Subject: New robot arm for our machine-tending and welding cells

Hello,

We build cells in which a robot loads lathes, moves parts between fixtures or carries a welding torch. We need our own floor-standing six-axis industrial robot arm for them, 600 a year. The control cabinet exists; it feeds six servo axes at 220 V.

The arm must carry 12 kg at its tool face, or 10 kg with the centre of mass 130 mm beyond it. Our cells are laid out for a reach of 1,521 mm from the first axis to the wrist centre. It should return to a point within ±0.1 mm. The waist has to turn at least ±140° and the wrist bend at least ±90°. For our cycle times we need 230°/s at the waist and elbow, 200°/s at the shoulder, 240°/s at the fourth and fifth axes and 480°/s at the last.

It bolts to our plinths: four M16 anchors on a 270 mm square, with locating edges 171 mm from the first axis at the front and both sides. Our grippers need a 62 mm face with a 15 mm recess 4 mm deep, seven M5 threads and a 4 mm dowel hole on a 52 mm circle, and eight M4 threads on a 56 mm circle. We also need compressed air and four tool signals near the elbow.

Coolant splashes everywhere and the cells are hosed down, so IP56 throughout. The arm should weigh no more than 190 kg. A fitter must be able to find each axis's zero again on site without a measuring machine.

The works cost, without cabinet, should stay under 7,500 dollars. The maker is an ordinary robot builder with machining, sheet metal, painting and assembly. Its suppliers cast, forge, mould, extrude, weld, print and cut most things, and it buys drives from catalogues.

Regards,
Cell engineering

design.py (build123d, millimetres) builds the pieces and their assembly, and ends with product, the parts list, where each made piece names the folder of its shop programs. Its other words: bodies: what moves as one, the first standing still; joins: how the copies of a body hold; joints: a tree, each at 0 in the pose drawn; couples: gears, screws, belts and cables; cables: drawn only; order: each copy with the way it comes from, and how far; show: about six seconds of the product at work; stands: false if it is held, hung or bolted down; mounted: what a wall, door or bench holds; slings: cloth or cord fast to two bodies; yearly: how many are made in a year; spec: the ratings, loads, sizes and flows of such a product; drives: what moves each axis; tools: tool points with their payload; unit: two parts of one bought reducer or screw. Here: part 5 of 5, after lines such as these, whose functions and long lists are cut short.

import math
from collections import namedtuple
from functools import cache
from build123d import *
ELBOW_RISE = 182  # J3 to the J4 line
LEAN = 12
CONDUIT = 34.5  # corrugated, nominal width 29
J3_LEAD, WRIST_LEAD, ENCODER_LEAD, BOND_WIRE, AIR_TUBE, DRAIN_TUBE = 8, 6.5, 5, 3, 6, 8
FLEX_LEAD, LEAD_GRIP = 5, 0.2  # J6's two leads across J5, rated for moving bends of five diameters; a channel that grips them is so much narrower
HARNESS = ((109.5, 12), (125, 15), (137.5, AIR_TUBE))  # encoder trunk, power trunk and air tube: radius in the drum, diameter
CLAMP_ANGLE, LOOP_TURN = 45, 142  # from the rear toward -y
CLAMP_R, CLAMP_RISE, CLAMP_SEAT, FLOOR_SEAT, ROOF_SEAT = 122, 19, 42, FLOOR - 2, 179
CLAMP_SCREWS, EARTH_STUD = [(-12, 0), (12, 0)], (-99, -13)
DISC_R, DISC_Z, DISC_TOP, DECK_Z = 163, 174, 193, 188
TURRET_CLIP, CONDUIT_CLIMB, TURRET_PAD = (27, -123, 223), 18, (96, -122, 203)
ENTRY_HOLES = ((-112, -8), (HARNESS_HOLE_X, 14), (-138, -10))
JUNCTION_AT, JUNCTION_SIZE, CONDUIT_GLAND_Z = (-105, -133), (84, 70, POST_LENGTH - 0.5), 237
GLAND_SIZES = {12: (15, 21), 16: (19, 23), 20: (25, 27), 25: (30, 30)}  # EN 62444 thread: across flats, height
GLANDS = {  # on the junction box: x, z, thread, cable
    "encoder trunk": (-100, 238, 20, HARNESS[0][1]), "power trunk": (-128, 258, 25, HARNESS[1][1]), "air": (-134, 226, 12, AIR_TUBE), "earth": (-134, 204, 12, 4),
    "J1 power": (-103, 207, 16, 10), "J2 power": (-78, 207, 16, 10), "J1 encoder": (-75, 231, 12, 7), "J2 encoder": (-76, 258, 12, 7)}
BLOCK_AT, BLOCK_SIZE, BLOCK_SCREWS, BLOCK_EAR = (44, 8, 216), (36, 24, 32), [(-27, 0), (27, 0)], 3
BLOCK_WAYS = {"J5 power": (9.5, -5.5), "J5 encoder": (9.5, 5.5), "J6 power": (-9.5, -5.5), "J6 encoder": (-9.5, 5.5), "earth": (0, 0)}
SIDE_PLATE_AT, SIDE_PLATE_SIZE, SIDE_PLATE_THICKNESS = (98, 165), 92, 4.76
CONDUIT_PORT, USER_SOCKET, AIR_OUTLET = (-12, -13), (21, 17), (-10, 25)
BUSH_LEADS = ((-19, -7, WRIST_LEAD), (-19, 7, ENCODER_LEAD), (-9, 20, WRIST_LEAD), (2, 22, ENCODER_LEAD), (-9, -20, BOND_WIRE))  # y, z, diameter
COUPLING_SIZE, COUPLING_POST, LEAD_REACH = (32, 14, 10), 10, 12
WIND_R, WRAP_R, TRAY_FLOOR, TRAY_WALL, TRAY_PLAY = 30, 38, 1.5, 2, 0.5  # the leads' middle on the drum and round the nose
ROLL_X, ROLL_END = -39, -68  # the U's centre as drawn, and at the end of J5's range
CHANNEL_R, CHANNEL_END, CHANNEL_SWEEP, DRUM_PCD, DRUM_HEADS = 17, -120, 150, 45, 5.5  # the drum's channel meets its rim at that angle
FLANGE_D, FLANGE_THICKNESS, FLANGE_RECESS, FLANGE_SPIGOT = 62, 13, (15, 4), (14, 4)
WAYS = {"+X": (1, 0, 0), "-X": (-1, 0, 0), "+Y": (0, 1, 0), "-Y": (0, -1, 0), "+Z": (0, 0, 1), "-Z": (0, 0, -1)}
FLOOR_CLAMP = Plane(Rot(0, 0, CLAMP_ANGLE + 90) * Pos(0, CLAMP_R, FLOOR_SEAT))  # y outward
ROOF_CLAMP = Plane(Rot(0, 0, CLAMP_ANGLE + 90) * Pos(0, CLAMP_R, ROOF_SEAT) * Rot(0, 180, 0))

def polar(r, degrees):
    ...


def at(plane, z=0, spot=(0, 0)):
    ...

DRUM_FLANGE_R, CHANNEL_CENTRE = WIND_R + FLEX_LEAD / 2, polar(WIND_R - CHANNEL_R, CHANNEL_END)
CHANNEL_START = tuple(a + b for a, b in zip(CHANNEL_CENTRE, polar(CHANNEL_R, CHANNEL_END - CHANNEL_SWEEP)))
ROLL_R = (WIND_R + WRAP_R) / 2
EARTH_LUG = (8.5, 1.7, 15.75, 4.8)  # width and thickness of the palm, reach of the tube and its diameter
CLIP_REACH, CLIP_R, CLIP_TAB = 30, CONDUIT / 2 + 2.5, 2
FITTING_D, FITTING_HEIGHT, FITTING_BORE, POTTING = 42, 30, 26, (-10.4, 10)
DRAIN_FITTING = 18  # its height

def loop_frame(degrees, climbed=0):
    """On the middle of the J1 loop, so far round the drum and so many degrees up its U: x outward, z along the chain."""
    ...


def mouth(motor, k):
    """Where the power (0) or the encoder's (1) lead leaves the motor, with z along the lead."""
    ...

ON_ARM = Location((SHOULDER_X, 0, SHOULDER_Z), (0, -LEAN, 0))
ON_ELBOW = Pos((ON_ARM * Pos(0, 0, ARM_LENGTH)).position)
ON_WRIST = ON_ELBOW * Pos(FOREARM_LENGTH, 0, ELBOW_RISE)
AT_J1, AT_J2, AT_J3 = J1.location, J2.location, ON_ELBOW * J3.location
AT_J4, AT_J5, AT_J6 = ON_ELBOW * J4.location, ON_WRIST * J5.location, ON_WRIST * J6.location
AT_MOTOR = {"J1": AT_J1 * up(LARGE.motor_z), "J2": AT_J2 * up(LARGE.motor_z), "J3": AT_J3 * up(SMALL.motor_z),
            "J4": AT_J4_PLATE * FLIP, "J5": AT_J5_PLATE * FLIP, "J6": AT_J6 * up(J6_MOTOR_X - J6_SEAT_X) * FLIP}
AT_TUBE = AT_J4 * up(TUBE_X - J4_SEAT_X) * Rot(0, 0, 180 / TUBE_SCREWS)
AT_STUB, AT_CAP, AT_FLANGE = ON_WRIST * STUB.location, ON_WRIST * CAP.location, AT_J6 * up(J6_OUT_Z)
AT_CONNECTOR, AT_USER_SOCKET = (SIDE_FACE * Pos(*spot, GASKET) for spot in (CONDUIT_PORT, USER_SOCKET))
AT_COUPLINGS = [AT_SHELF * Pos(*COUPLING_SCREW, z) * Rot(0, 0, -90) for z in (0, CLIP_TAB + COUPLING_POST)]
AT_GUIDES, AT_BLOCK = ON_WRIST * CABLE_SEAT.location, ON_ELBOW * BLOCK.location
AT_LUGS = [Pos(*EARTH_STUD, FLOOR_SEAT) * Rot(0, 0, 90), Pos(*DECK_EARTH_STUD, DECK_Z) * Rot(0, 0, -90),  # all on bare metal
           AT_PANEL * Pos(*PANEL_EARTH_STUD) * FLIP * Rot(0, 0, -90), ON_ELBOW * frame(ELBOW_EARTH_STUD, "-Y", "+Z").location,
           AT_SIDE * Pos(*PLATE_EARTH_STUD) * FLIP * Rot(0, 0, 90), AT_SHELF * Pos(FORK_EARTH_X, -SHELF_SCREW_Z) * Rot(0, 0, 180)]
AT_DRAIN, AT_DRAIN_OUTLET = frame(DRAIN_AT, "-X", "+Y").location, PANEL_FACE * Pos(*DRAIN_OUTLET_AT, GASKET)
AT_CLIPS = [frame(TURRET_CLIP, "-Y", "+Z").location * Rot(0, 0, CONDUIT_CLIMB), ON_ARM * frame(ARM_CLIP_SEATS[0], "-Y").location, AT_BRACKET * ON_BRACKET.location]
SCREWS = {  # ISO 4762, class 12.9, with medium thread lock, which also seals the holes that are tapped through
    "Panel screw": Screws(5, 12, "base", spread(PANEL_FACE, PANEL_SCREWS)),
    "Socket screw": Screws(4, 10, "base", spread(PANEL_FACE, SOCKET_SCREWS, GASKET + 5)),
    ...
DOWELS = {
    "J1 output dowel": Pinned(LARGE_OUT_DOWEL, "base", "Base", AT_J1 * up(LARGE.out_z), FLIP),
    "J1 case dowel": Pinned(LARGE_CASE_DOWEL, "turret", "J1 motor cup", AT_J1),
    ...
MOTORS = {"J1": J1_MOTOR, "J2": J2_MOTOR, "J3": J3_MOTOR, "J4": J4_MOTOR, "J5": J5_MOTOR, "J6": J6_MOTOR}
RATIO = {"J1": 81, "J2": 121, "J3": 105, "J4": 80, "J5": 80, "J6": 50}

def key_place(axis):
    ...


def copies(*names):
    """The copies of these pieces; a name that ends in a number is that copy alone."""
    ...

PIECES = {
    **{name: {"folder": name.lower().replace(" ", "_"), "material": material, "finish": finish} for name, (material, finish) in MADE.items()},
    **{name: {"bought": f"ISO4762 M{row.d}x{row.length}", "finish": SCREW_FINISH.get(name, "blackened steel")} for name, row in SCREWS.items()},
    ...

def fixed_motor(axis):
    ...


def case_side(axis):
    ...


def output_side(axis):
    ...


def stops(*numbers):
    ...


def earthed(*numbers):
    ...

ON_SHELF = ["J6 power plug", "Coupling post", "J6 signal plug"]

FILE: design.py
PLATE_WASHERS = {axis: [f"Plate washer-{first + k}" for k in range(4)] for axis, first in (("J4", 1), ("J5", 5))}
BODIES = {
    "base": ["Base", "Panel gasket", "Connector panel", "Socket gasket", "Power inlet", "Encoder socket", "Air bulkhead-1", "Bulkhead seal-1", "Hatch gasket", "Battery hatch",
             "Board post", "Battery board", "Encoder battery", "Harness clamp-1", *earthed(1, 3), "J1 seal", *stops(1), *output_side("J1"), "Large face O-ring-1",
             "Drain fitting", "Drain seal", "Drain bulkhead", "Chain track", "Cable chain"],
    "turret": ["Turret", "J1 motor cup", *case_side("J1"), *case_side("J2"), "Cover post", "Turret cover", "Junction box", "Entry gasket", "Cable entry", "Conduit clip-1", *stops(2, 3),
               "Large shaft seal-1", "Large shaft seal-2", "Large case O-ring-1", "Large case O-ring-2", "Large case O-ring-3", "Large motor O-ring-1", "Large motor O-ring-2", "Grease nipple-1", "Grease nipple-2", "Grease plug-1", "Plug ring-1",
               *earthed(2), "Harness clamp-2"],
    "upper arm": ["Upper arm", *output_side("J2"), *output_side("J3"), "Large face O-ring-2", "J3 face O-ring", "Grease plug-2", "Grease plug-3", "Plug ring-2", "Plug ring-3",
                  "Conduit clip-2", "Conduit clip-3", "Conduit bracket"],
    "elbow": ["Elbow housing", *case_side("J3"), "J3 shaft seal", "J3 case O-ring", "Grease nipple-3", *stops(4, 5), "J3 cover gasket", "J3 motor cover",
              *earthed(4, 5), "Air elbow", "J4 seal", "Wrist plug block",
              "Rear cover gasket", "Elbow rear cover", "Side plate gasket", "Elbow side plate", "Arm connector", "Connector nut", "Tool signal socket", "Air bulkhead-2",
              "Bulkhead seal-2", "Connector seal", "Socket seal", "J4 reducer housing", "J4 case O-ring", *fixed_motor("J4"), "Motor plate-1", *PLATE_WASHERS["J4"], "J4 belt"],
    "forearm": ["J4 reducer output", "J4 hub", "J4 cable tube", "Forearm tube", "Fork", "J5 reducer housing", *fixed_motor("J5"), "Motor plate-2", "J5 belt", "J5 seal",
                "J5 support bearing outer ring", "Fork gasket-1", "Fork gasket-2", "Belt cover", "Cable cover", *PLATE_WASHERS["J5"], "Neck bush",
                "J4 face O-ring", "Hub O-ring", "Neck O-ring", "J5 case O-ring", "Lead tray", *earthed(6), *ON_SHELF],
    "wrist": ["Wrist body", "J5 reducer output", "J5 support bearing inner ring", "Wrist cap", "J6 reducer housing", *fixed_motor("J6"), "J5 face O-ring", "Cap O-ring", "J6 case O-ring",
              "J6 shaft seal", "J5 stub", "Stub O-ring", "Lead drum"],
    "flange": ["Tool flange", "J6 reducer output", "Flange O-ring"],
    "J1 rotor": ["J1 motor rotor", "J1 input gear", "Large key-1", "Large gear ring-1"],
    "J2 rotor": ["J2 motor rotor", "J2 input gear", "Large key-2", "Large gear ring-2"],
    "J3 rotor": ["J3 motor rotor", "J3 input gear", "J3 key", "J3 gear ring"],
    "J4 input": ["J4 wave generator", "J4 pulley"],
    "J4 rotor": ["J4 motor rotor", "Motor pulley-1", "Pulley key-1", "Pulley set screw-1"],
    "J5 input": ["J5 wave generator", "J5 pulley"],
    "J5 rotor": ["J5 motor rotor", "Motor pulley-2", "Pulley key-2", "Pulley set screw-2"],
    "J6 rotor": ["J6 motor rotor", "J6 wave generator", "J6 key"]}


def point(place, x=0, y=0, z=0):
    return [round(v, 3) for v in (place * Pos(x, y, z)).position]


def heading(place, x=0, y=0, z=1):
    return [round(v, 4) for v in (place * Pos(x, y, z)).position - place.position]


def hinge(name, parent, moves, place, axis, limits=None):
    return {"name": name, "type": "hinge", "on": parent, "moves": moves, "at": point(place), "axis": list(WAYS[axis]), **({"range": limits} if limits else {})}


def drive(axis, rated, peak, speed):
    return {"joint": axis, "by": [f"{axis} motor stator-1", f"{axis} motor rotor-1"], "rated": rated, "peak": peak, "speed": speed, "brake": True}


# ---------------------------------------------------------------- order of assembly
def start(*names):
    return {"put": copies(*names)}


def put(names, way, travel):
    names = [names] if isinstance(names, str) else names
    return {"put": names if names[0].startswith("@") else copies(*names), "from": list(WAYS[way]) if isinstance(way, str) else way, "travel": travel}


def tighten(name, travel=0):
    return put(name, heading(SCREWS[name].places[0]), travel or SCREWS[name].length + 20)


def tighten_in_scallops(name):
    """Each screw is laid in its scallop from the side."""
    row, axis = SCREWS[name], AT_TUBE.position
    return [{"put": [copy], "path": [heading(place, z=row.length + 1), [0, round(place.position.Y - axis.Y, 2), round(place.position.Z - axis.Z, 2)]]}
            for copy, place in zip(copies(name), row.places)]


def group(name, *steps):
    return {"group": name, "steps": list(steps)}


def stretched_on(name):
    return {"put": copies(name), "in_place": "opened"}


def slipped_on(belt):
    return {"put": copies(belt), "in_place": "threaded"}


def stop_steps(numbers, way, screw):
    return put([f"Stop-{k}" for k in numbers], way, 60), put([f"Stop pin-{k}" for k in numbers], way, 90), tighten(screw, 90)


def earth_steps(k, screw, travel):
    way = heading(AT_LUGS[k - 1])
    return put(f"Earth lug-{k}", way, travel), put(f"Earth washer-{k}", way, travel), tighten(screw, travel)


def motor_steps(axis, key):
    return start(*fixed_motor(axis), f"{axis} motor rotor"), put(key, heading(key_place(axis)), 30)


def cycloidal_steps(axis, key, case_ring_copy):
    return (group(f"{axis} reducer", start(*case_side(axis)[:2], *output_side(axis), f"{axis} input gear"), stretched_on(case_ring_copy)),
            group(f"{axis} motor", *motor_steps(axis, key)))


def belt_motor(axis, k):
    out = heading(AT_MOTOR[axis], z=-1)
    return group(f"{axis} motor", *motor_steps(axis, f"Pulley key-{k}"), put(f"Motor plate-{k}", out, 50), tighten(f"{axis} motor screw", 130),
                 put(f"Motor pulley-{k}", out, 40), put(f"Pulley set screw-{k}", heading(key_place(axis)), 50))


def hollow_unit(axis):
    return start(f"{axis} reducer housing", f"{axis} reducer output", f"{axis} wave generator")


ORDER = [
    # turret, with the drives of J1 and J2
    group("J1 motor cup", start("J1 motor cup"), put("Large shaft seal-1", "+Z", 30), put(["Grease nipple-1", "Plug ring-1"], "+Z", 30), put("Grease plug-1", "+Z", 30),
          put("Large motor O-ring-1", "+Z", 30), stretched_on("Large case O-ring-3"), put("J1 case dowel", "-Z", 50), put("J1 cup dowel", "+Z", 70)),
    *cycloidal_steps("J1", "Large key-1", "Large case O-ring-1"), *cycloidal_steps("J2", "Large key-2", "Large case O-ring-2"),
    group("turret", start("Turret"), put("J2 case dowel", "-Y", 30), put("@J1 motor cup", "-Z", 80), put("@J1 reducer", "-Z", 80), tighten("J1 case screw"),
          {"put": ["@J1 motor"], "path": [[0, 0, 35], [-260, 0, 0]]}, tighten("J1 motor screw", 380), put("Large gear ring-1", "-Z", 110), tighten("J1 gear screw", 110),
          put("Large shaft seal-2", "+Y", 160), put("@J2 reducer", "-Y", 200), tighten("J2 case screw"), put("Grease nipple-2", "+Y", 60),
          put("Large motor O-ring-2", "+Y", 60), put("@J2 motor", "+Y", 180), tighten("J2 motor screw", 230), put("Large gear ring-2", "-Y", 110), tighten("J2 gear screw", 110),
          *stop_steps((2, 3), "-Y", "J2 stop screw"), put("Conduit clip-1", "-Y", 40), tighten("Turret clip screw"), put("Harness clamp-2", "-Z", 110), tighten("Turret clamp screw", 110)),
    start("Base"), *stop_steps((1,), "+Z", "J1 stop screw"), put("Harness clamp-1", "+Z", 170), tighten("Harness clamp screw", 170), put("Chain track", "+Z", 170), tighten("Track screw", 170),
    *earth_steps(1, "Base earth screw", 170), put("J1 output dowel", "+Z", 110), put("Drain fitting", "-X", 220),
    put("J1 seal", "+Z", 30), put("Large face O-ring-1", "+Z", 120), put("@turret", "+Z", 120), tighten("J1 output screw", 110),
    # upper arm
    group("upper arm", start("Upper arm"), put(["J2 output dowel", "J3 output dowel"], "+Y", 60), put(["Conduit clip-2", "Conduit bracket"], "-Y", 80), tighten("Bracket screw", 80),
          put("Conduit clip-3", "-Y", 80), put("Arm clip screw-1", "-Y", 80), put("Arm clip screw-2", heading(AT_CLIPS[2]), 80),
          put(["Plug ring-2", "Plug ring-3"], "-Y", 60), put(["Grease plug-2", "Grease plug-3"], "-Y", 60)),
    put("Large face O-ring-2", "-Y", 40), put("@upper arm", "-Y", 150), tighten("J2 output screw"),
    # elbow, with the drives of J3 and J4
    *cycloidal_steps("J3", "J3 key", "J3 case O-ring"), belt_motor("J4", 1),
    group("J4 reducer", hollow_unit("J4"), put("J4 pulley", "-X", 30), tighten("J4 pulley screw")),
    group("J4 hub", start("J4 hub"), put("J4 face O-ring", "-X", 20), put(["Hub O-ring", "Tube rear dowel"], "+X", 20), put("J4 output dowel", "-X", 20)),
    group("side plate", start("Elbow side plate"), put(["Bulkhead seal-2", "Connector seal", "Socket seal"], "-Y", 20),
          put(["Arm connector", "Air bulkhead-2", "Tool signal socket"], "-Y", 40), put("Connector nut", "+Y", 30), put("Air elbow", "-Y", 30),
          *earth_steps(5, "Side plate earth screw", 30)),
    group("elbow", start("Elbow housing"), put("J3 case dowel", "-Y", 20), *earth_steps(4, "Elbow earth screw", 40),
          put("J3 shaft seal", "+Y", 150), put("@J3 reducer", "-Y", 70), tighten("J3 case screw"), put("Grease nipple-3", "+Y", 140),
          put("@J3 motor", "+Y", 170), tighten("J3 motor screw", 170), put("J3 gear ring", "-Y", 90), tighten("J3 gear screw", 90),
          *stop_steps((4, 5), "-Y", "J3 stop screw"), put("J4 case O-ring", "+X", 40), put("@J4 reducer", "+X", 100), tighten("J4 case screw"),
          put("@J4 motor", "-X", 230), put(PLATE_WASHERS["J4"], "-X", 210), tighten("J4 plate screw", 210), slipped_on("J4 belt"),
          put("Wrist plug block", "-X", 70), tighten("Plug block screw", 70),
          put("J4 seal", "+X", 30), put("@J4 hub", "+X", 30), tighten("J4 output screw"), put("J4 cable tube", "+X", 120), tighten("Cable tube screw"), put("J3 face O-ring", "-Y", 30)),
    put("@elbow", "+Y", 300), tighten("J3 output screw"),
    # forearm and wrist
    belt_motor("J5", 2), group("J5 reducer", hollow_unit("J5")),
    group("J5 stub", start("J5 stub"), put(["J5 support bearing inner ring", "J5 support bearing outer ring"], "+Y", 30)),
    group("J6 motor", start(*fixed_motor("J6"), "J6 motor rotor")), group("tool flange", start("Tool flange"), put("Flange dowel", "-X", 20)),
    group("J6 drive", start("Wrist cap"), put("J6 shaft seal", "+X", 40), put("@J6 motor", "-X", 50), tighten("J6 motor screw", 130),
          {"put": copies("J6 key"), "path": [heading(key_place("J6"), z=8), [30, 0, 0]]}, put("J6 case O-ring", "+X", 30),
          put(["J6 reducer housing", "J6 reducer output", "J6 wave generator"], "+X", 50), tighten("J6 case screw"), tighten("J6 generator screw", 50),
          put("Flange O-ring", "+X", 20), put("@tool flange", "+X", 30), tighten("Flange screw")),
    group("wrist body", start("Wrist body"), put(["J5 face O-ring", "J5 output dowel"], "+Y", 20), put(["Cap O-ring", "Wrist cap dowel"], "+X", 20), put("Stub O-ring", "-Y", 20)),
    group("fork", start("Fork"), put("@wrist body", "+X", 130), put("J5 case O-ring", "+Y", 50), put("@J5 reducer", "+Y", 60), tighten("J5 case screw", 50), tighten("J5 output screw", 120),
          put("J5 seal", "-Y", 30), put("@J5 stub", "-Y", 50), tighten("Stub screw"), put("J5 pulley", "+Y", 30), tighten("J5 pulley screw"),
          put("@J5 motor", "+Y", 140), put(PLATE_WASHERS["J5"], "+Y", 50), tighten("J5 plate screw", 50), slipped_on("J5 belt"),
          put("@J6 drive", "+X", 150), tighten("Wrist cap screw", 70), put(["Neck O-ring", "Tube front dowel"], "-X", 30),
          put("Lead drum", "-Y", 30), tighten("Drum screw"), put("Lead tray", "-Y", 50), tighten("Tray screw"),
          *(put(name, "-Y", 50) for name in ON_SHELF), tighten("Shelf screw", 40), *earth_steps(6, "Fork earth screw", 40)),
    put("Forearm tube", "+X", 40), *tighten_in_scallops("Tube rear screw"), put("@fork", "+X", 40), *tighten_in_scallops("Tube front screw"),
    # harness, then the covers
    {"put": copies("Neck bush"), "path": [[39, 0, 0], [0, -120, 0]]},  # round the wrist's loom, once that is threaded back to its plug block
    {"put": copies("Cable chain"), "in_place": "threaded"},  # with the trunks in it, through the rear window
    put("Entry gasket", "+Z", 400), put("Cable entry", "+Z", 400), tighten("Cable entry screw", 400),
    *earth_steps(2, "Turret earth screw", 400),
    put("Junction box", "+Z", 400), tighten("Junction screw", 400), put("Cover post", "+Z", 400), put("Turret cover", "+Z", 100), tighten("Turret cover screw"),
    put("Side plate gasket", "-Y", 40), put("@side plate", "-Y", 60), tighten("Side plate screw"),
    put("J3 cover gasket", "+Y", 40), put("J3 motor cover", "+Y", 50), tighten("J3 cover screw", 50),
    put("Rear cover gasket", "-X", 60), put("Elbow rear cover", "-X", 110), tighten("Rear cover screw", 70),
    put("Fork gasket-1", "+Y", 40), put("Belt cover", "+Y", 50), tighten("Belt cover screw", 50),
    put("Fork gasket-2", "-Y", 30), put("Cable cover", "-Y", 40), tighten("Cable cover screw", 40),
    group("panel", start("Connector panel"), put(["Socket gasket", "Bulkhead seal-1", "Drain seal"], "-X", 20),
          put(["Power inlet", "Encoder socket", "Air bulkhead-1", "Drain bulkhead"], "-X", 50), tighten("Socket screw", 50), *earth_steps(3, "Panel earth screw", 30)),
    put("Panel gasket", "-X", 30), put("@panel", "-X", 50), tighten("Panel screw", 50),
    group("hatch", start("Battery hatch"), put(["Board post", "Encoder battery"], "+X", 30), tighten("Battery screw", 40),
          put("Battery board", "+X", 30), tighten("Board screw")),
    put("Hatch gasket", "-X", 40), put("@hatch", "-X", 70), tighten("Hatch screw", 50)]

# ---------------------------------------------------------------- harness
def station(body, spot, way):
    return [body, [round(v, 1) for v in spot], [round(v, 3) for v in way]]


def route(d, *corners, finish="black rubber"):
    """A cable from plug to plug. It is bent as widely as the legs allow round each corner (body, point), and belongs there to that body."""
    points, last = [Vector(p) for _, p in corners], len(corners) - 1
    ways = [(b - a).normalized() for a, b in zip(points, points[1:])]
    legs = [(b - a).length for a, b in zip(points, points[1:])]
    turns = [0, *(math.tan(math.radians(u.get_angle(v)) / 2) for u, v in zip(ways, ways[1:])), 0]
    radii = [leg / max(a + b, 1e-9) for leg, a, b in zip(legs, turns, turns[1:])]
    stations = [(corners[0][0], points[0], ways[0])]
    for k in range(1, last):
        r, before, after = min(radii[k - 1], radii[k]), ways[k - 1], ways[k]
        crown = [(points[k] + (after - before).normalized() * r * (math.hypot(1, turns[k]) - 1), (before + after).normalized())] if turns[k] > 1.1 else []
        for spot, way in ((points[k] - before * r * turns[k], before), *crown, (points[k] + after * r * turns[k], after)):
            if min((spot - stations[-1][1]).length, (spot - points[last]).length) > d / 2:
                stations.append((corners[k][0], spot, way))
    stations.append((corners[last][0], points[last], ways[-1]))
    return {"d": d, "finish": finish, "through": [station(*row) for row in stations]}


EARTH_GREEN = "#8fb022 plastic"
PLUG_PITCH = 2.5  # JST XH; the encoders' plug has three ways, so its pins stand half a pitch off the battery's
BATTERY_PAIR = ((53.25, "red plastic"), (50.75, "black plastic"))  # plus and minus, at the pins of their plugs
PLACES = {"base": Pos(), "turret": Pos(), "upper arm": ON_ARM, "elbow": ON_ELBOW, "forearm": ON_WRIST, "wrist": ON_WRIST}


def via(body, *spots):
    return [(body, point(PLACES[body], *spot)) for spot in spots]


def plug(axis, k, out=0):
    """On the axis of a motor's power (0) or encoder (1) outlet, so far in front of it."""
    return point(AT_MOTOR[axis] * mouth(MOTORS[axis], k).location, z=out)


def lead(d, axis, k, body, *way, straight=30):
    """A motor's power (0) or encoder (1) lead, which ends square in its outlet."""
    return route(d, *way, (body, plug(axis, k, straight)), (body, plug(axis, k)))


def earth_wire(d, body, lug, *way):
    end, height = EARTH_LUG[2], EARTH_LUG[3] / 2
    return route(d, *way, *((body, point(AT_LUGS[lug - 1], end + out, 0, height)) for out in (10, 0)), finish=EARTH_GREEN)


def from_gland(name, straight):
    """From inside the junction box through that gland, and so far beyond it."""
    (x, z, size, _), y = GLANDS[name], JUNCTION_AT[1] + JUNCTION_SIZE[1] / 2
    return via("turret", *((x, y + out, z) for out in (0, GLAND_SIZES[size][1], GLAND_SIZES[size][1] + straight)))


def through_j1(k, gland, inlet, run_in, run_out, dip, finish="black rubber"):
    """From the panel to the floor's clamp, through the chain to the turret's clamp, and through the deck to the junction box."""
    (r, d), hole = HARNESS[k], ENTRY_HOLES[k]

    def in_chain(body, degrees, climbed=0):
        plane = loop_frame(degrees, climbed)
        return station(body, at(plane, 0, (r - CLAMP_R, 0)), plane.z_dir)

    def clamped(body, clamp, *along):
        return [(body, point(clamp.location, x, r - CLAMP_R, CLAMP_RISE)) for x in along]

    run = [CLAMP_ANGLE + (LOOP_TURN - CLAMP_ANGLE) * n / 3 for n in (1, 2, 3)]
    loop = [*(in_chain("base", angle) for angle in run), *(in_chain(body, LOOP_TURN, climbed) for body, climbed in (("base", 45), ("base", 90), ("turret", 135))),
            *(in_chain("turret", angle, 180) for angle in run[::-1])]
    fixed = route(d, *via("base", *inlet), *clamped("base", FLOOR_CLAMP, run_in, 5, 0), finish=finish)
    turning = route(d, *clamped("turret", ROOF_CLAMP, 0, -5, -run_out), *via("turret", *((*hole, z) for z in (dip, DECK_Z + 5, GLANDS[gland][1]))), *from_gland(gland, 6)[::-1])
    return {**fixed, "through": [*fixed["through"], *loop, *turning["through"]]}


def from_conduit(x, z, y):
    """From that spot in the bore of the arm connector, so far into the elbow."""
    x, z = SIDE_PLATE_AT[0] + CONDUIT_PORT[0] + x, SIDE_PLATE_AT[1] + CONDUIT_PORT[1] + z
    return via("elbow", (x, -64, z), (x, y, z))


def at_block(name, *along):
    """On the axis of that coupling of the plug block, so far behind its rear plug or, if negative, ahead of its front one."""
    return [("elbow", point(AT_BLOCK, *BLOCK_WAYS[name], z + math.copysign(BLOCK_SIZE[2] / 2, along[0] + along[-1]))) for z in along]


def supply(d, name, straight, *way, finish="black rubber"):
    return route(d, *way, *at_block(name, -straight, 0), finish=finish)


def through_j4(name, straight, turn, x, y, z, end):
    """The wrist's loom: from the plug block in a U, down the middle of the hollow J4 reducer and the forearm tube, where it twists, and through its hole in the neck's bush."""
    hole = BUSH_LEADS[list(BLOCK_WAYS).index(name)][:2]
    return [*at_block(name, 0, straight), *via("elbow", turn, (x, y, ELBOW_RISE + z), (150, y, ELBOW_RISE + z)), *via("forearm", (-320, y, z), *((at_x, *hole) for at_x in (-262, -228, -216, end)))]


def at_coupling(k, *along):
    """On the axis of J6's power (0) or signal (1) coupling, so far ahead of its front end or, if negative, behind its rear one."""
    return [("forearm", point(AT_COUPLINGS[k], LEAD_REACH, y + math.copysign(COUPLING_SIZE[0] / 2, along[0] + along[-1]), COUPLING_SIZE[2] / 2)) for y in along]


def j6_lead(k):
    """With a plug at each end: from its coupling round the tray's nose and through its U, round the drum and through the stub to the motor."""
    level = TRAY_FLOOR + FLEX_LEAD * (k + 0.5)

    def laid(body, centre, r, *angles):
        return [station(body, point(AT_GUIDES * Pos(*centre), *polar(r, angle), level), heading(AT_GUIDES, *polar(1, angle - 90), 0)) for angle in angles]

    def in_plane(body, *spots):
        return [(body, point(AT_GUIDES, *spot, level)) for spot in spots]

    (x, z), axial = CHANNEL_START, CHANNEL_START[0] + 3 * FLEX_LEAD + 0.5 + k * FLEX_LEAD
    fixed = route(FLEX_LEAD, *at_coupling(k, 0, 13), *in_plane("forearm", (ROLL_END - 13, WRAP_R), (ROLL_END, WRAP_R)))
    turning = route(FLEX_LEAD, *in_plane("wrist", (x, z), (axial, z)), ("wrist", plug("J6", k, axial - (ON_WRIST.inverse() * Pos(plug("J6", k))).position.X)), ("wrist", plug("J6", k)))
    loop = [*laid("forearm", (0, 0), WRAP_R, *range(90, -91, -45)), *laid("forearm", (ROLL_X, WIND_R - ROLL_R), ROLL_R, *range(270, 89, -45)),
            *laid("wrist", (0, 0), WIND_R, *range(90, CHANNEL_END - 1, -42)), *laid("wrist", CHANNEL_CENTRE, CHANNEL_R, CHANNEL_END - 50, CHANNEL_END - 100)]
    return {**fixed, "through": [*fixed["through"], *loop, *turning["through"]]}


def in_clip(body, k, *along):
    return [(body, point(AT_CLIPS[k], CLIP_REACH, y, CLIP_R)) for y in along]


# Supply, from the cabinet: 220 V three-phase from each axis's own servo driver (peak 30, 40, 20, 8.4, 5.1 and 4.8 A for J1 to J6);
# 24 V, 3 A from its brake outputs, one to a brake; 5 V, 1 A for the encoders, whose serial lines and thermal protectors go to the same drivers.
# The cabinet has the breaker and each rail's fuse; its stop button opens the contactors ahead of the drivers, and the brakes' 24 V with them.
# Power inlet: trunk of 15 (2.5 mm2 for J1 and J2, 1.5 for J3, 0.5 for the wrist axes and brakes, and earth) to the junction box.
# Earth: 4 mm2 from the inlet to the base's floor and from the junction box to the turret's deck; 2.5 mm2 from the inlet to the connector panel,
# and through the conduit to the elbow, its side plate and the fork. The hatch is earthed by its screws on masked seats, and the wrist by J6's lead,
# whose earth core is also bonded at the fork's lug; the upper arm carries only the sheathed leads in their conduit.
# Encoder socket: trunk of 12 (six encoders, tool signals at 24 V, 2 A) to the junction box. The 3.6 V battery feeds the encoders' turn counters
# through the battery board, over a pair of that trunk, while the 5 V is off.
# Junction box: a power lead (phases, brake, earth) and an encoder lead to J1 and J2 each. Those of J3 to J6, the tool signals, the earth wires and the air
# fill 45% of the conduit, and pass through the arm connector to their keyed plugs: on the motors of J3 and J4, and on the elbow's plug block.
# From that block a loom of its own goes through J4 to the J5 motor, the fork's earth lug and the two couplings of J6's leads (0.34 mm2), which plug into the J6 motor.
# Trunks and leads are robot cable with thin ETFE cores. Between the J1 clamps the trunks have a greased braided sleeve in place of their sheath,
# so that cores and pairs, 4 thick at most, bend singly in the chain's U.
# What lies in the conduit is drawn as ending at box and connector, and each lead as one cable, without its cores
CABLES = [
    through_j1(1, "power trunk", [(-260.3, 70, 108), (-224, 70, 108), (-150, 31, 50)], 70, 23, 126),
    through_j1(0, "encoder trunk", [(-260.3, -40, 108), (-190, -40, 108), (-126, -38, 99)], 34, 17, 139),
    through_j1(2, "air", [(-266.3, -120, 108), (-234, -120, 108), (-201, -66, 84), (-140, -63, 52)], 44, 30, 150, "blue plastic"),
    route(DRAIN_TUBE, *(("base", point(AT_DRAIN, z=z)) for z in (3, DRAIN_FITTING, 69)), *(("base", point(AT_DRAIN_OUTLET, z=z)) for z in (-47, -18)), finish="white plastic"),
    *(route(1.5, *via("base", (-264.3, -22, z), (-246, -22, z), (-246, 10, z), (-273.1, 10, z)), finish=colour) for z, colour in BATTERY_PAIR),
    *(route(1.5, *via("base", *((x, 62, z + PLUG_PITCH / 2) for x in (-273.1, -216)), (-206, -10, z), (-236, -18, z + 48), (-260.3, -18, z + 48)), finish=colour) for z, colour in BATTERY_PAIR),
    earth_wire(4, "base", 1, *via("base", (-260.3, 100, 100), (-236, 100, 100), (-204, 74, 32), (EARTH_STUD[0], 55, 39))),
    earth_wire(BOND_WIRE, "base", 3, *via("base", (-260.3, 114, 100), (-244, 114, 100), (-244, 114, 74))),
    earth_wire(4, "turret", 2, *from_gland("earth", 8), *via("turret", (-147, -35, 208), (-146, 20, 208), (-110, 44, 207))),
    lead(10, "J1", 0, "turret", *from_gland("J1 power", 10), *via("turret", (-90, -25, 208), (-90, 70, 210), (-70, 112, 218), (0, 135, 240)), straight=40),
    lead(7, "J1", 1, "turret", *from_gland("J1 encoder", 100), *via("turret", (-72, 90, 234), (-20, 118, 270)), straight=36),
    lead(10, "J2", 0, "turret", *from_gland("J2 power", 100), *via("turret", (-66, 122, 203), (20, 151, 235)), straight=40),
    lead(7, "J2", 1, "turret", *from_gland("J2 encoder", 100), *via("turret", (-70, 104, 258), (-24, 150, 290), (30, 195, 390)), straight=36),
    route(CONDUIT, *via("turret", *((x, TURRET_CLIP[1] - CLIP_R, CONDUIT_GLAND_Z) for x in (-49, -27))), *in_clip("turret", 0, 0, -178),
          *via("upper arm", (8, -140, -40)), *in_clip("upper arm", 1, -58, 0, 22), *via("upper arm", (-54, -129, 296), (-66, -129, 398)), *in_clip("upper arm", 2, -52, -7.5, 7.5, 69),
          *via("upper arm", (24, -336, 550)), *(("elbow", point(AT_CONNECTOR, z=FITTING_HEIGHT + out)) for out in (263, -12))),
    lead(J3_LEAD, "J3", 0, "elbow", *from_conduit(-4, -8, -35), *via("elbow", (83, -43, 81), (75, 1, 74), (35, 14, 47)), straight=33),
    lead(ENCODER_LEAD, "J3", 1, "elbow", *from_conduit(4, -9, -42), *via("elbow", (96, -40, 74), (76, 4, 56), (48, 20, 34)), straight=56),
    lead(WRIST_LEAD, "J4", 0, "elbow", *from_conduit(-9, 2, -42), *via("elbow", (48, -30, 189)), straight=30),
    lead(ENCODER_LEAD, "J4", 1, "elbow", *from_conduit(-9, -4, -42), *via("elbow", (46, -32, 170), (25, -17, 183)), straight=24),
    supply(WRIST_LEAD, "J5 power", 44, *from_conduit(-2, 9, -49), *via("elbow", (84, -33, 177))),
    supply(ENCODER_LEAD, "J5 encoder", 10, *from_conduit(4, 9, -44), *via("elbow", (103, -36, 214))),
    supply(WRIST_LEAD, "J6 power", 12, *from_conduit(-2, -1, -26), *via("elbow", (101, -12, 209))),
    supply(ENCODER_LEAD, "J6 encoder", 6, *from_conduit(3, 2, -48), *via("elbow", (120, -8, 234))),
    supply(BOND_WIRE, "earth", 10, *from_conduit(-1, 4, -45), *via("elbow", (76, -1, 200)), finish=EARTH_GREEN),
    lead(WRIST_LEAD, "J5", 0, "forearm", *through_j4("J5 power", 71, (22, 17, 152), 101, -6, -3, -200), straight=15),
    lead(ENCODER_LEAD, "J5", 1, "forearm", *through_j4("J5 encoder", 14, (-16, 25, 167), 71, -6, 4, -200), straight=15),
    route(WRIST_LEAD, *through_j4("J6 power", 69, (23, 27, 145), 102, 2, 6, -206), *via("forearm", (-186, -24, 21)), *at_coupling(0, -10, 0)),
    route(ENCODER_LEAD, *through_j4("J6 encoder", 18, (-1, 36, 176), 110, 7, 0, -204), *via("forearm", (-181, -31, 29)), *at_coupling(1, -10, 0)),
    j6_lead(0), j6_lead(1),
    route(ENCODER_LEAD, *from_conduit(8, 4, -53), *via("elbow", (108, -33, 165), (119, -51, 182), (119, -59.4, 182))),
    route(AIR_TUBE, *from_conduit(9, -3, -41), *via("elbow", (88, -29, 190), (88, -56.4, 190)), finish="blue plastic"),
    earth_wire(BOND_WIRE, "elbow", 4, *from_conduit(8, 8, -51), *via("elbow", (113, -34, 209))),
    earth_wire(BOND_WIRE, "elbow", 5, *from_conduit(-7, 7, -50), *via("elbow", (87, -4, 150), (49, -40, 151))),
    earth_wire(BOND_WIRE, "forearm", 6, *through_j4("earth", 3, (-17, 8, 197), 104, 1, -7, -200), *via("forearm", (-188, -25, -19), (-181, -45, -23)))]

product = {
    "name": "Six-axis industrial robot arm, 12 kg payload",
    "yearly": 600,
    "pieces": PIECES,
    "bodies": {body: copies(*names, *(name for name, row in (SCREWS | DOWELS).items() if row.body == body)) for body, names in BODIES.items()},
    "joins": [["Large shaft seal-1", "J1 motor cup-1", "press"], ["Large shaft seal-2", "Turret-1", "press"], ["J3 shaft seal-1", "Elbow housing-1", "press"],
              ["J5 support bearing inner ring-1", "J5 stub-1", "press"], ["J1 seal-1", "Base-1", "press"],
              ["J6 shaft seal-1", "Wrist cap-1", "press"], ["Air elbow-1", "Air bulkhead-2", "press"], *([*copies(name, row.host), "press"] for name, row in DOWELS.items()),
              ["J4 seal-1", "Elbow housing-1", "press"], ["J5 seal-1", "Fork-1", "press"], ["Neck bush-1", "Fork-1", "press"]],
    "slings": [["Cable chain-1", "base", "turret"]],
    "joints": [
        hinge("J1", "base", "turret", AT_J1, "+Z", [-160, 160]),
        hinge("J2", "turret", "upper arm", AT_J2, "+Y", [LEAN - 80, LEAN + 145]),
        hinge("J3", "upper arm", "elbow", AT_J3, "+Y", [-145 - LEAN, 75 - LEAN]),
        hinge("J4", "elbow", "forearm", AT_J4, "+X", [-190, 190]),
        hinge("J5", "forearm", "wrist", ON_WRIST, "+Y", [-110, 110]),
        hinge("J6", "wrist", "flange", AT_FLANGE, "+X", [-360, 360]),
        hinge("J1 rotor", "turret", "J1 rotor", AT_MOTOR["J1"], "+Z"), hinge("J2 rotor", "turret", "J2 rotor", AT_MOTOR["J2"], "+Y"),
        hinge("J3 rotor", "elbow", "J3 rotor", AT_MOTOR["J3"], "+Y"),
        hinge("J4 input", "elbow", "J4 input", AT_J4, "+X"), hinge("J4 rotor", "elbow", "J4 rotor", AT_MOTOR["J4"], "+X"),
        hinge("J5 input", "forearm", "J5 input", AT_J5, "+Y"), hinge("J5 rotor", "forearm", "J5 rotor", AT_MOTOR["J5"], "+Y"),
        hinge("J6 rotor", "wrist", "J6 rotor", AT_MOTOR["J6"], "+X")],
    "couples": [
        *({"follows": f"{axis} rotor", "drive": axis, "ratio": way * RATIO[axis], "between": [f"{axis} input gear-1", f"{axis} crankshaft-1"], "unit": True}
          for axis, way in (("J1", -1), ("J2", 1), ("J3", -1))),
        *({"follows": f"{axis} {shaft}", "drive": axis, "ratio": -RATIO[axis], "between": [f"{axis} wave generator-1", f"{axis} reducer output-1"], "unit": True}
          for axis, shaft in (("J4", "input"), ("J5", "input"), ("J6", "rotor"))),
        *({"follows": f"{axis} rotor", "drive": f"{axis} input", "between": [f"Motor pulley-{k}", f"{axis} pulley-1"], "belt": f"{axis} belt-1"} for axis, k in (("J4", 1), ("J5", 2)))],
    # Motor torque x ratio x efficiency (0.8 cycloidal, 0.7 strain wave), and no more than the reducer bears; the motors turn 4,500 rpm at most.
    "drives": [drive("J1", 310, 925, 257), drive("J2", 615, 1840, 223), drive("J3", 245, 610, 257), drive("J4", 63, 137, 272), drive("J5", 34, 74, 275), drive("J6", 16, 34, 540)],
    "tools": [{"on": "Tool flange-1", "at": point(AT_FLANGE, z=FLANGE_THICKNESS), "payload_kg": 12}],
    "cables": CABLES,
    "order": ORDER,
    "show": [
        {"move": {"J1": -50, "J2": 40, "J3": -15, "J5": 65}, "seconds": 1.2},
        {"move": {"J2": 62, "J3": -14, "J5": 42, "J6": 90}, "seconds": 0.7},
        {"move": {"J2": 20, "J3": -30, "J5": 100}, "seconds": 0.7},
        {"move": {"J1": 115, "J4": 90, "J5": 45, "J6": -180}, "seconds": 1.4},
        {"move": {"J2": 58, "J3": -8, "J4": 0, "J5": 40, "J6": -270}, "seconds": 0.9},
        {"move": {"J1": 0, "J2": 0, "J3": 0, "J5": 0, "J6": 0}, "seconds": 1.3}],
    "stands": False,
    "mounted": ["Base-1"],
    "spec": {"grams": 172000, "volts": 220, "ip": 56}}
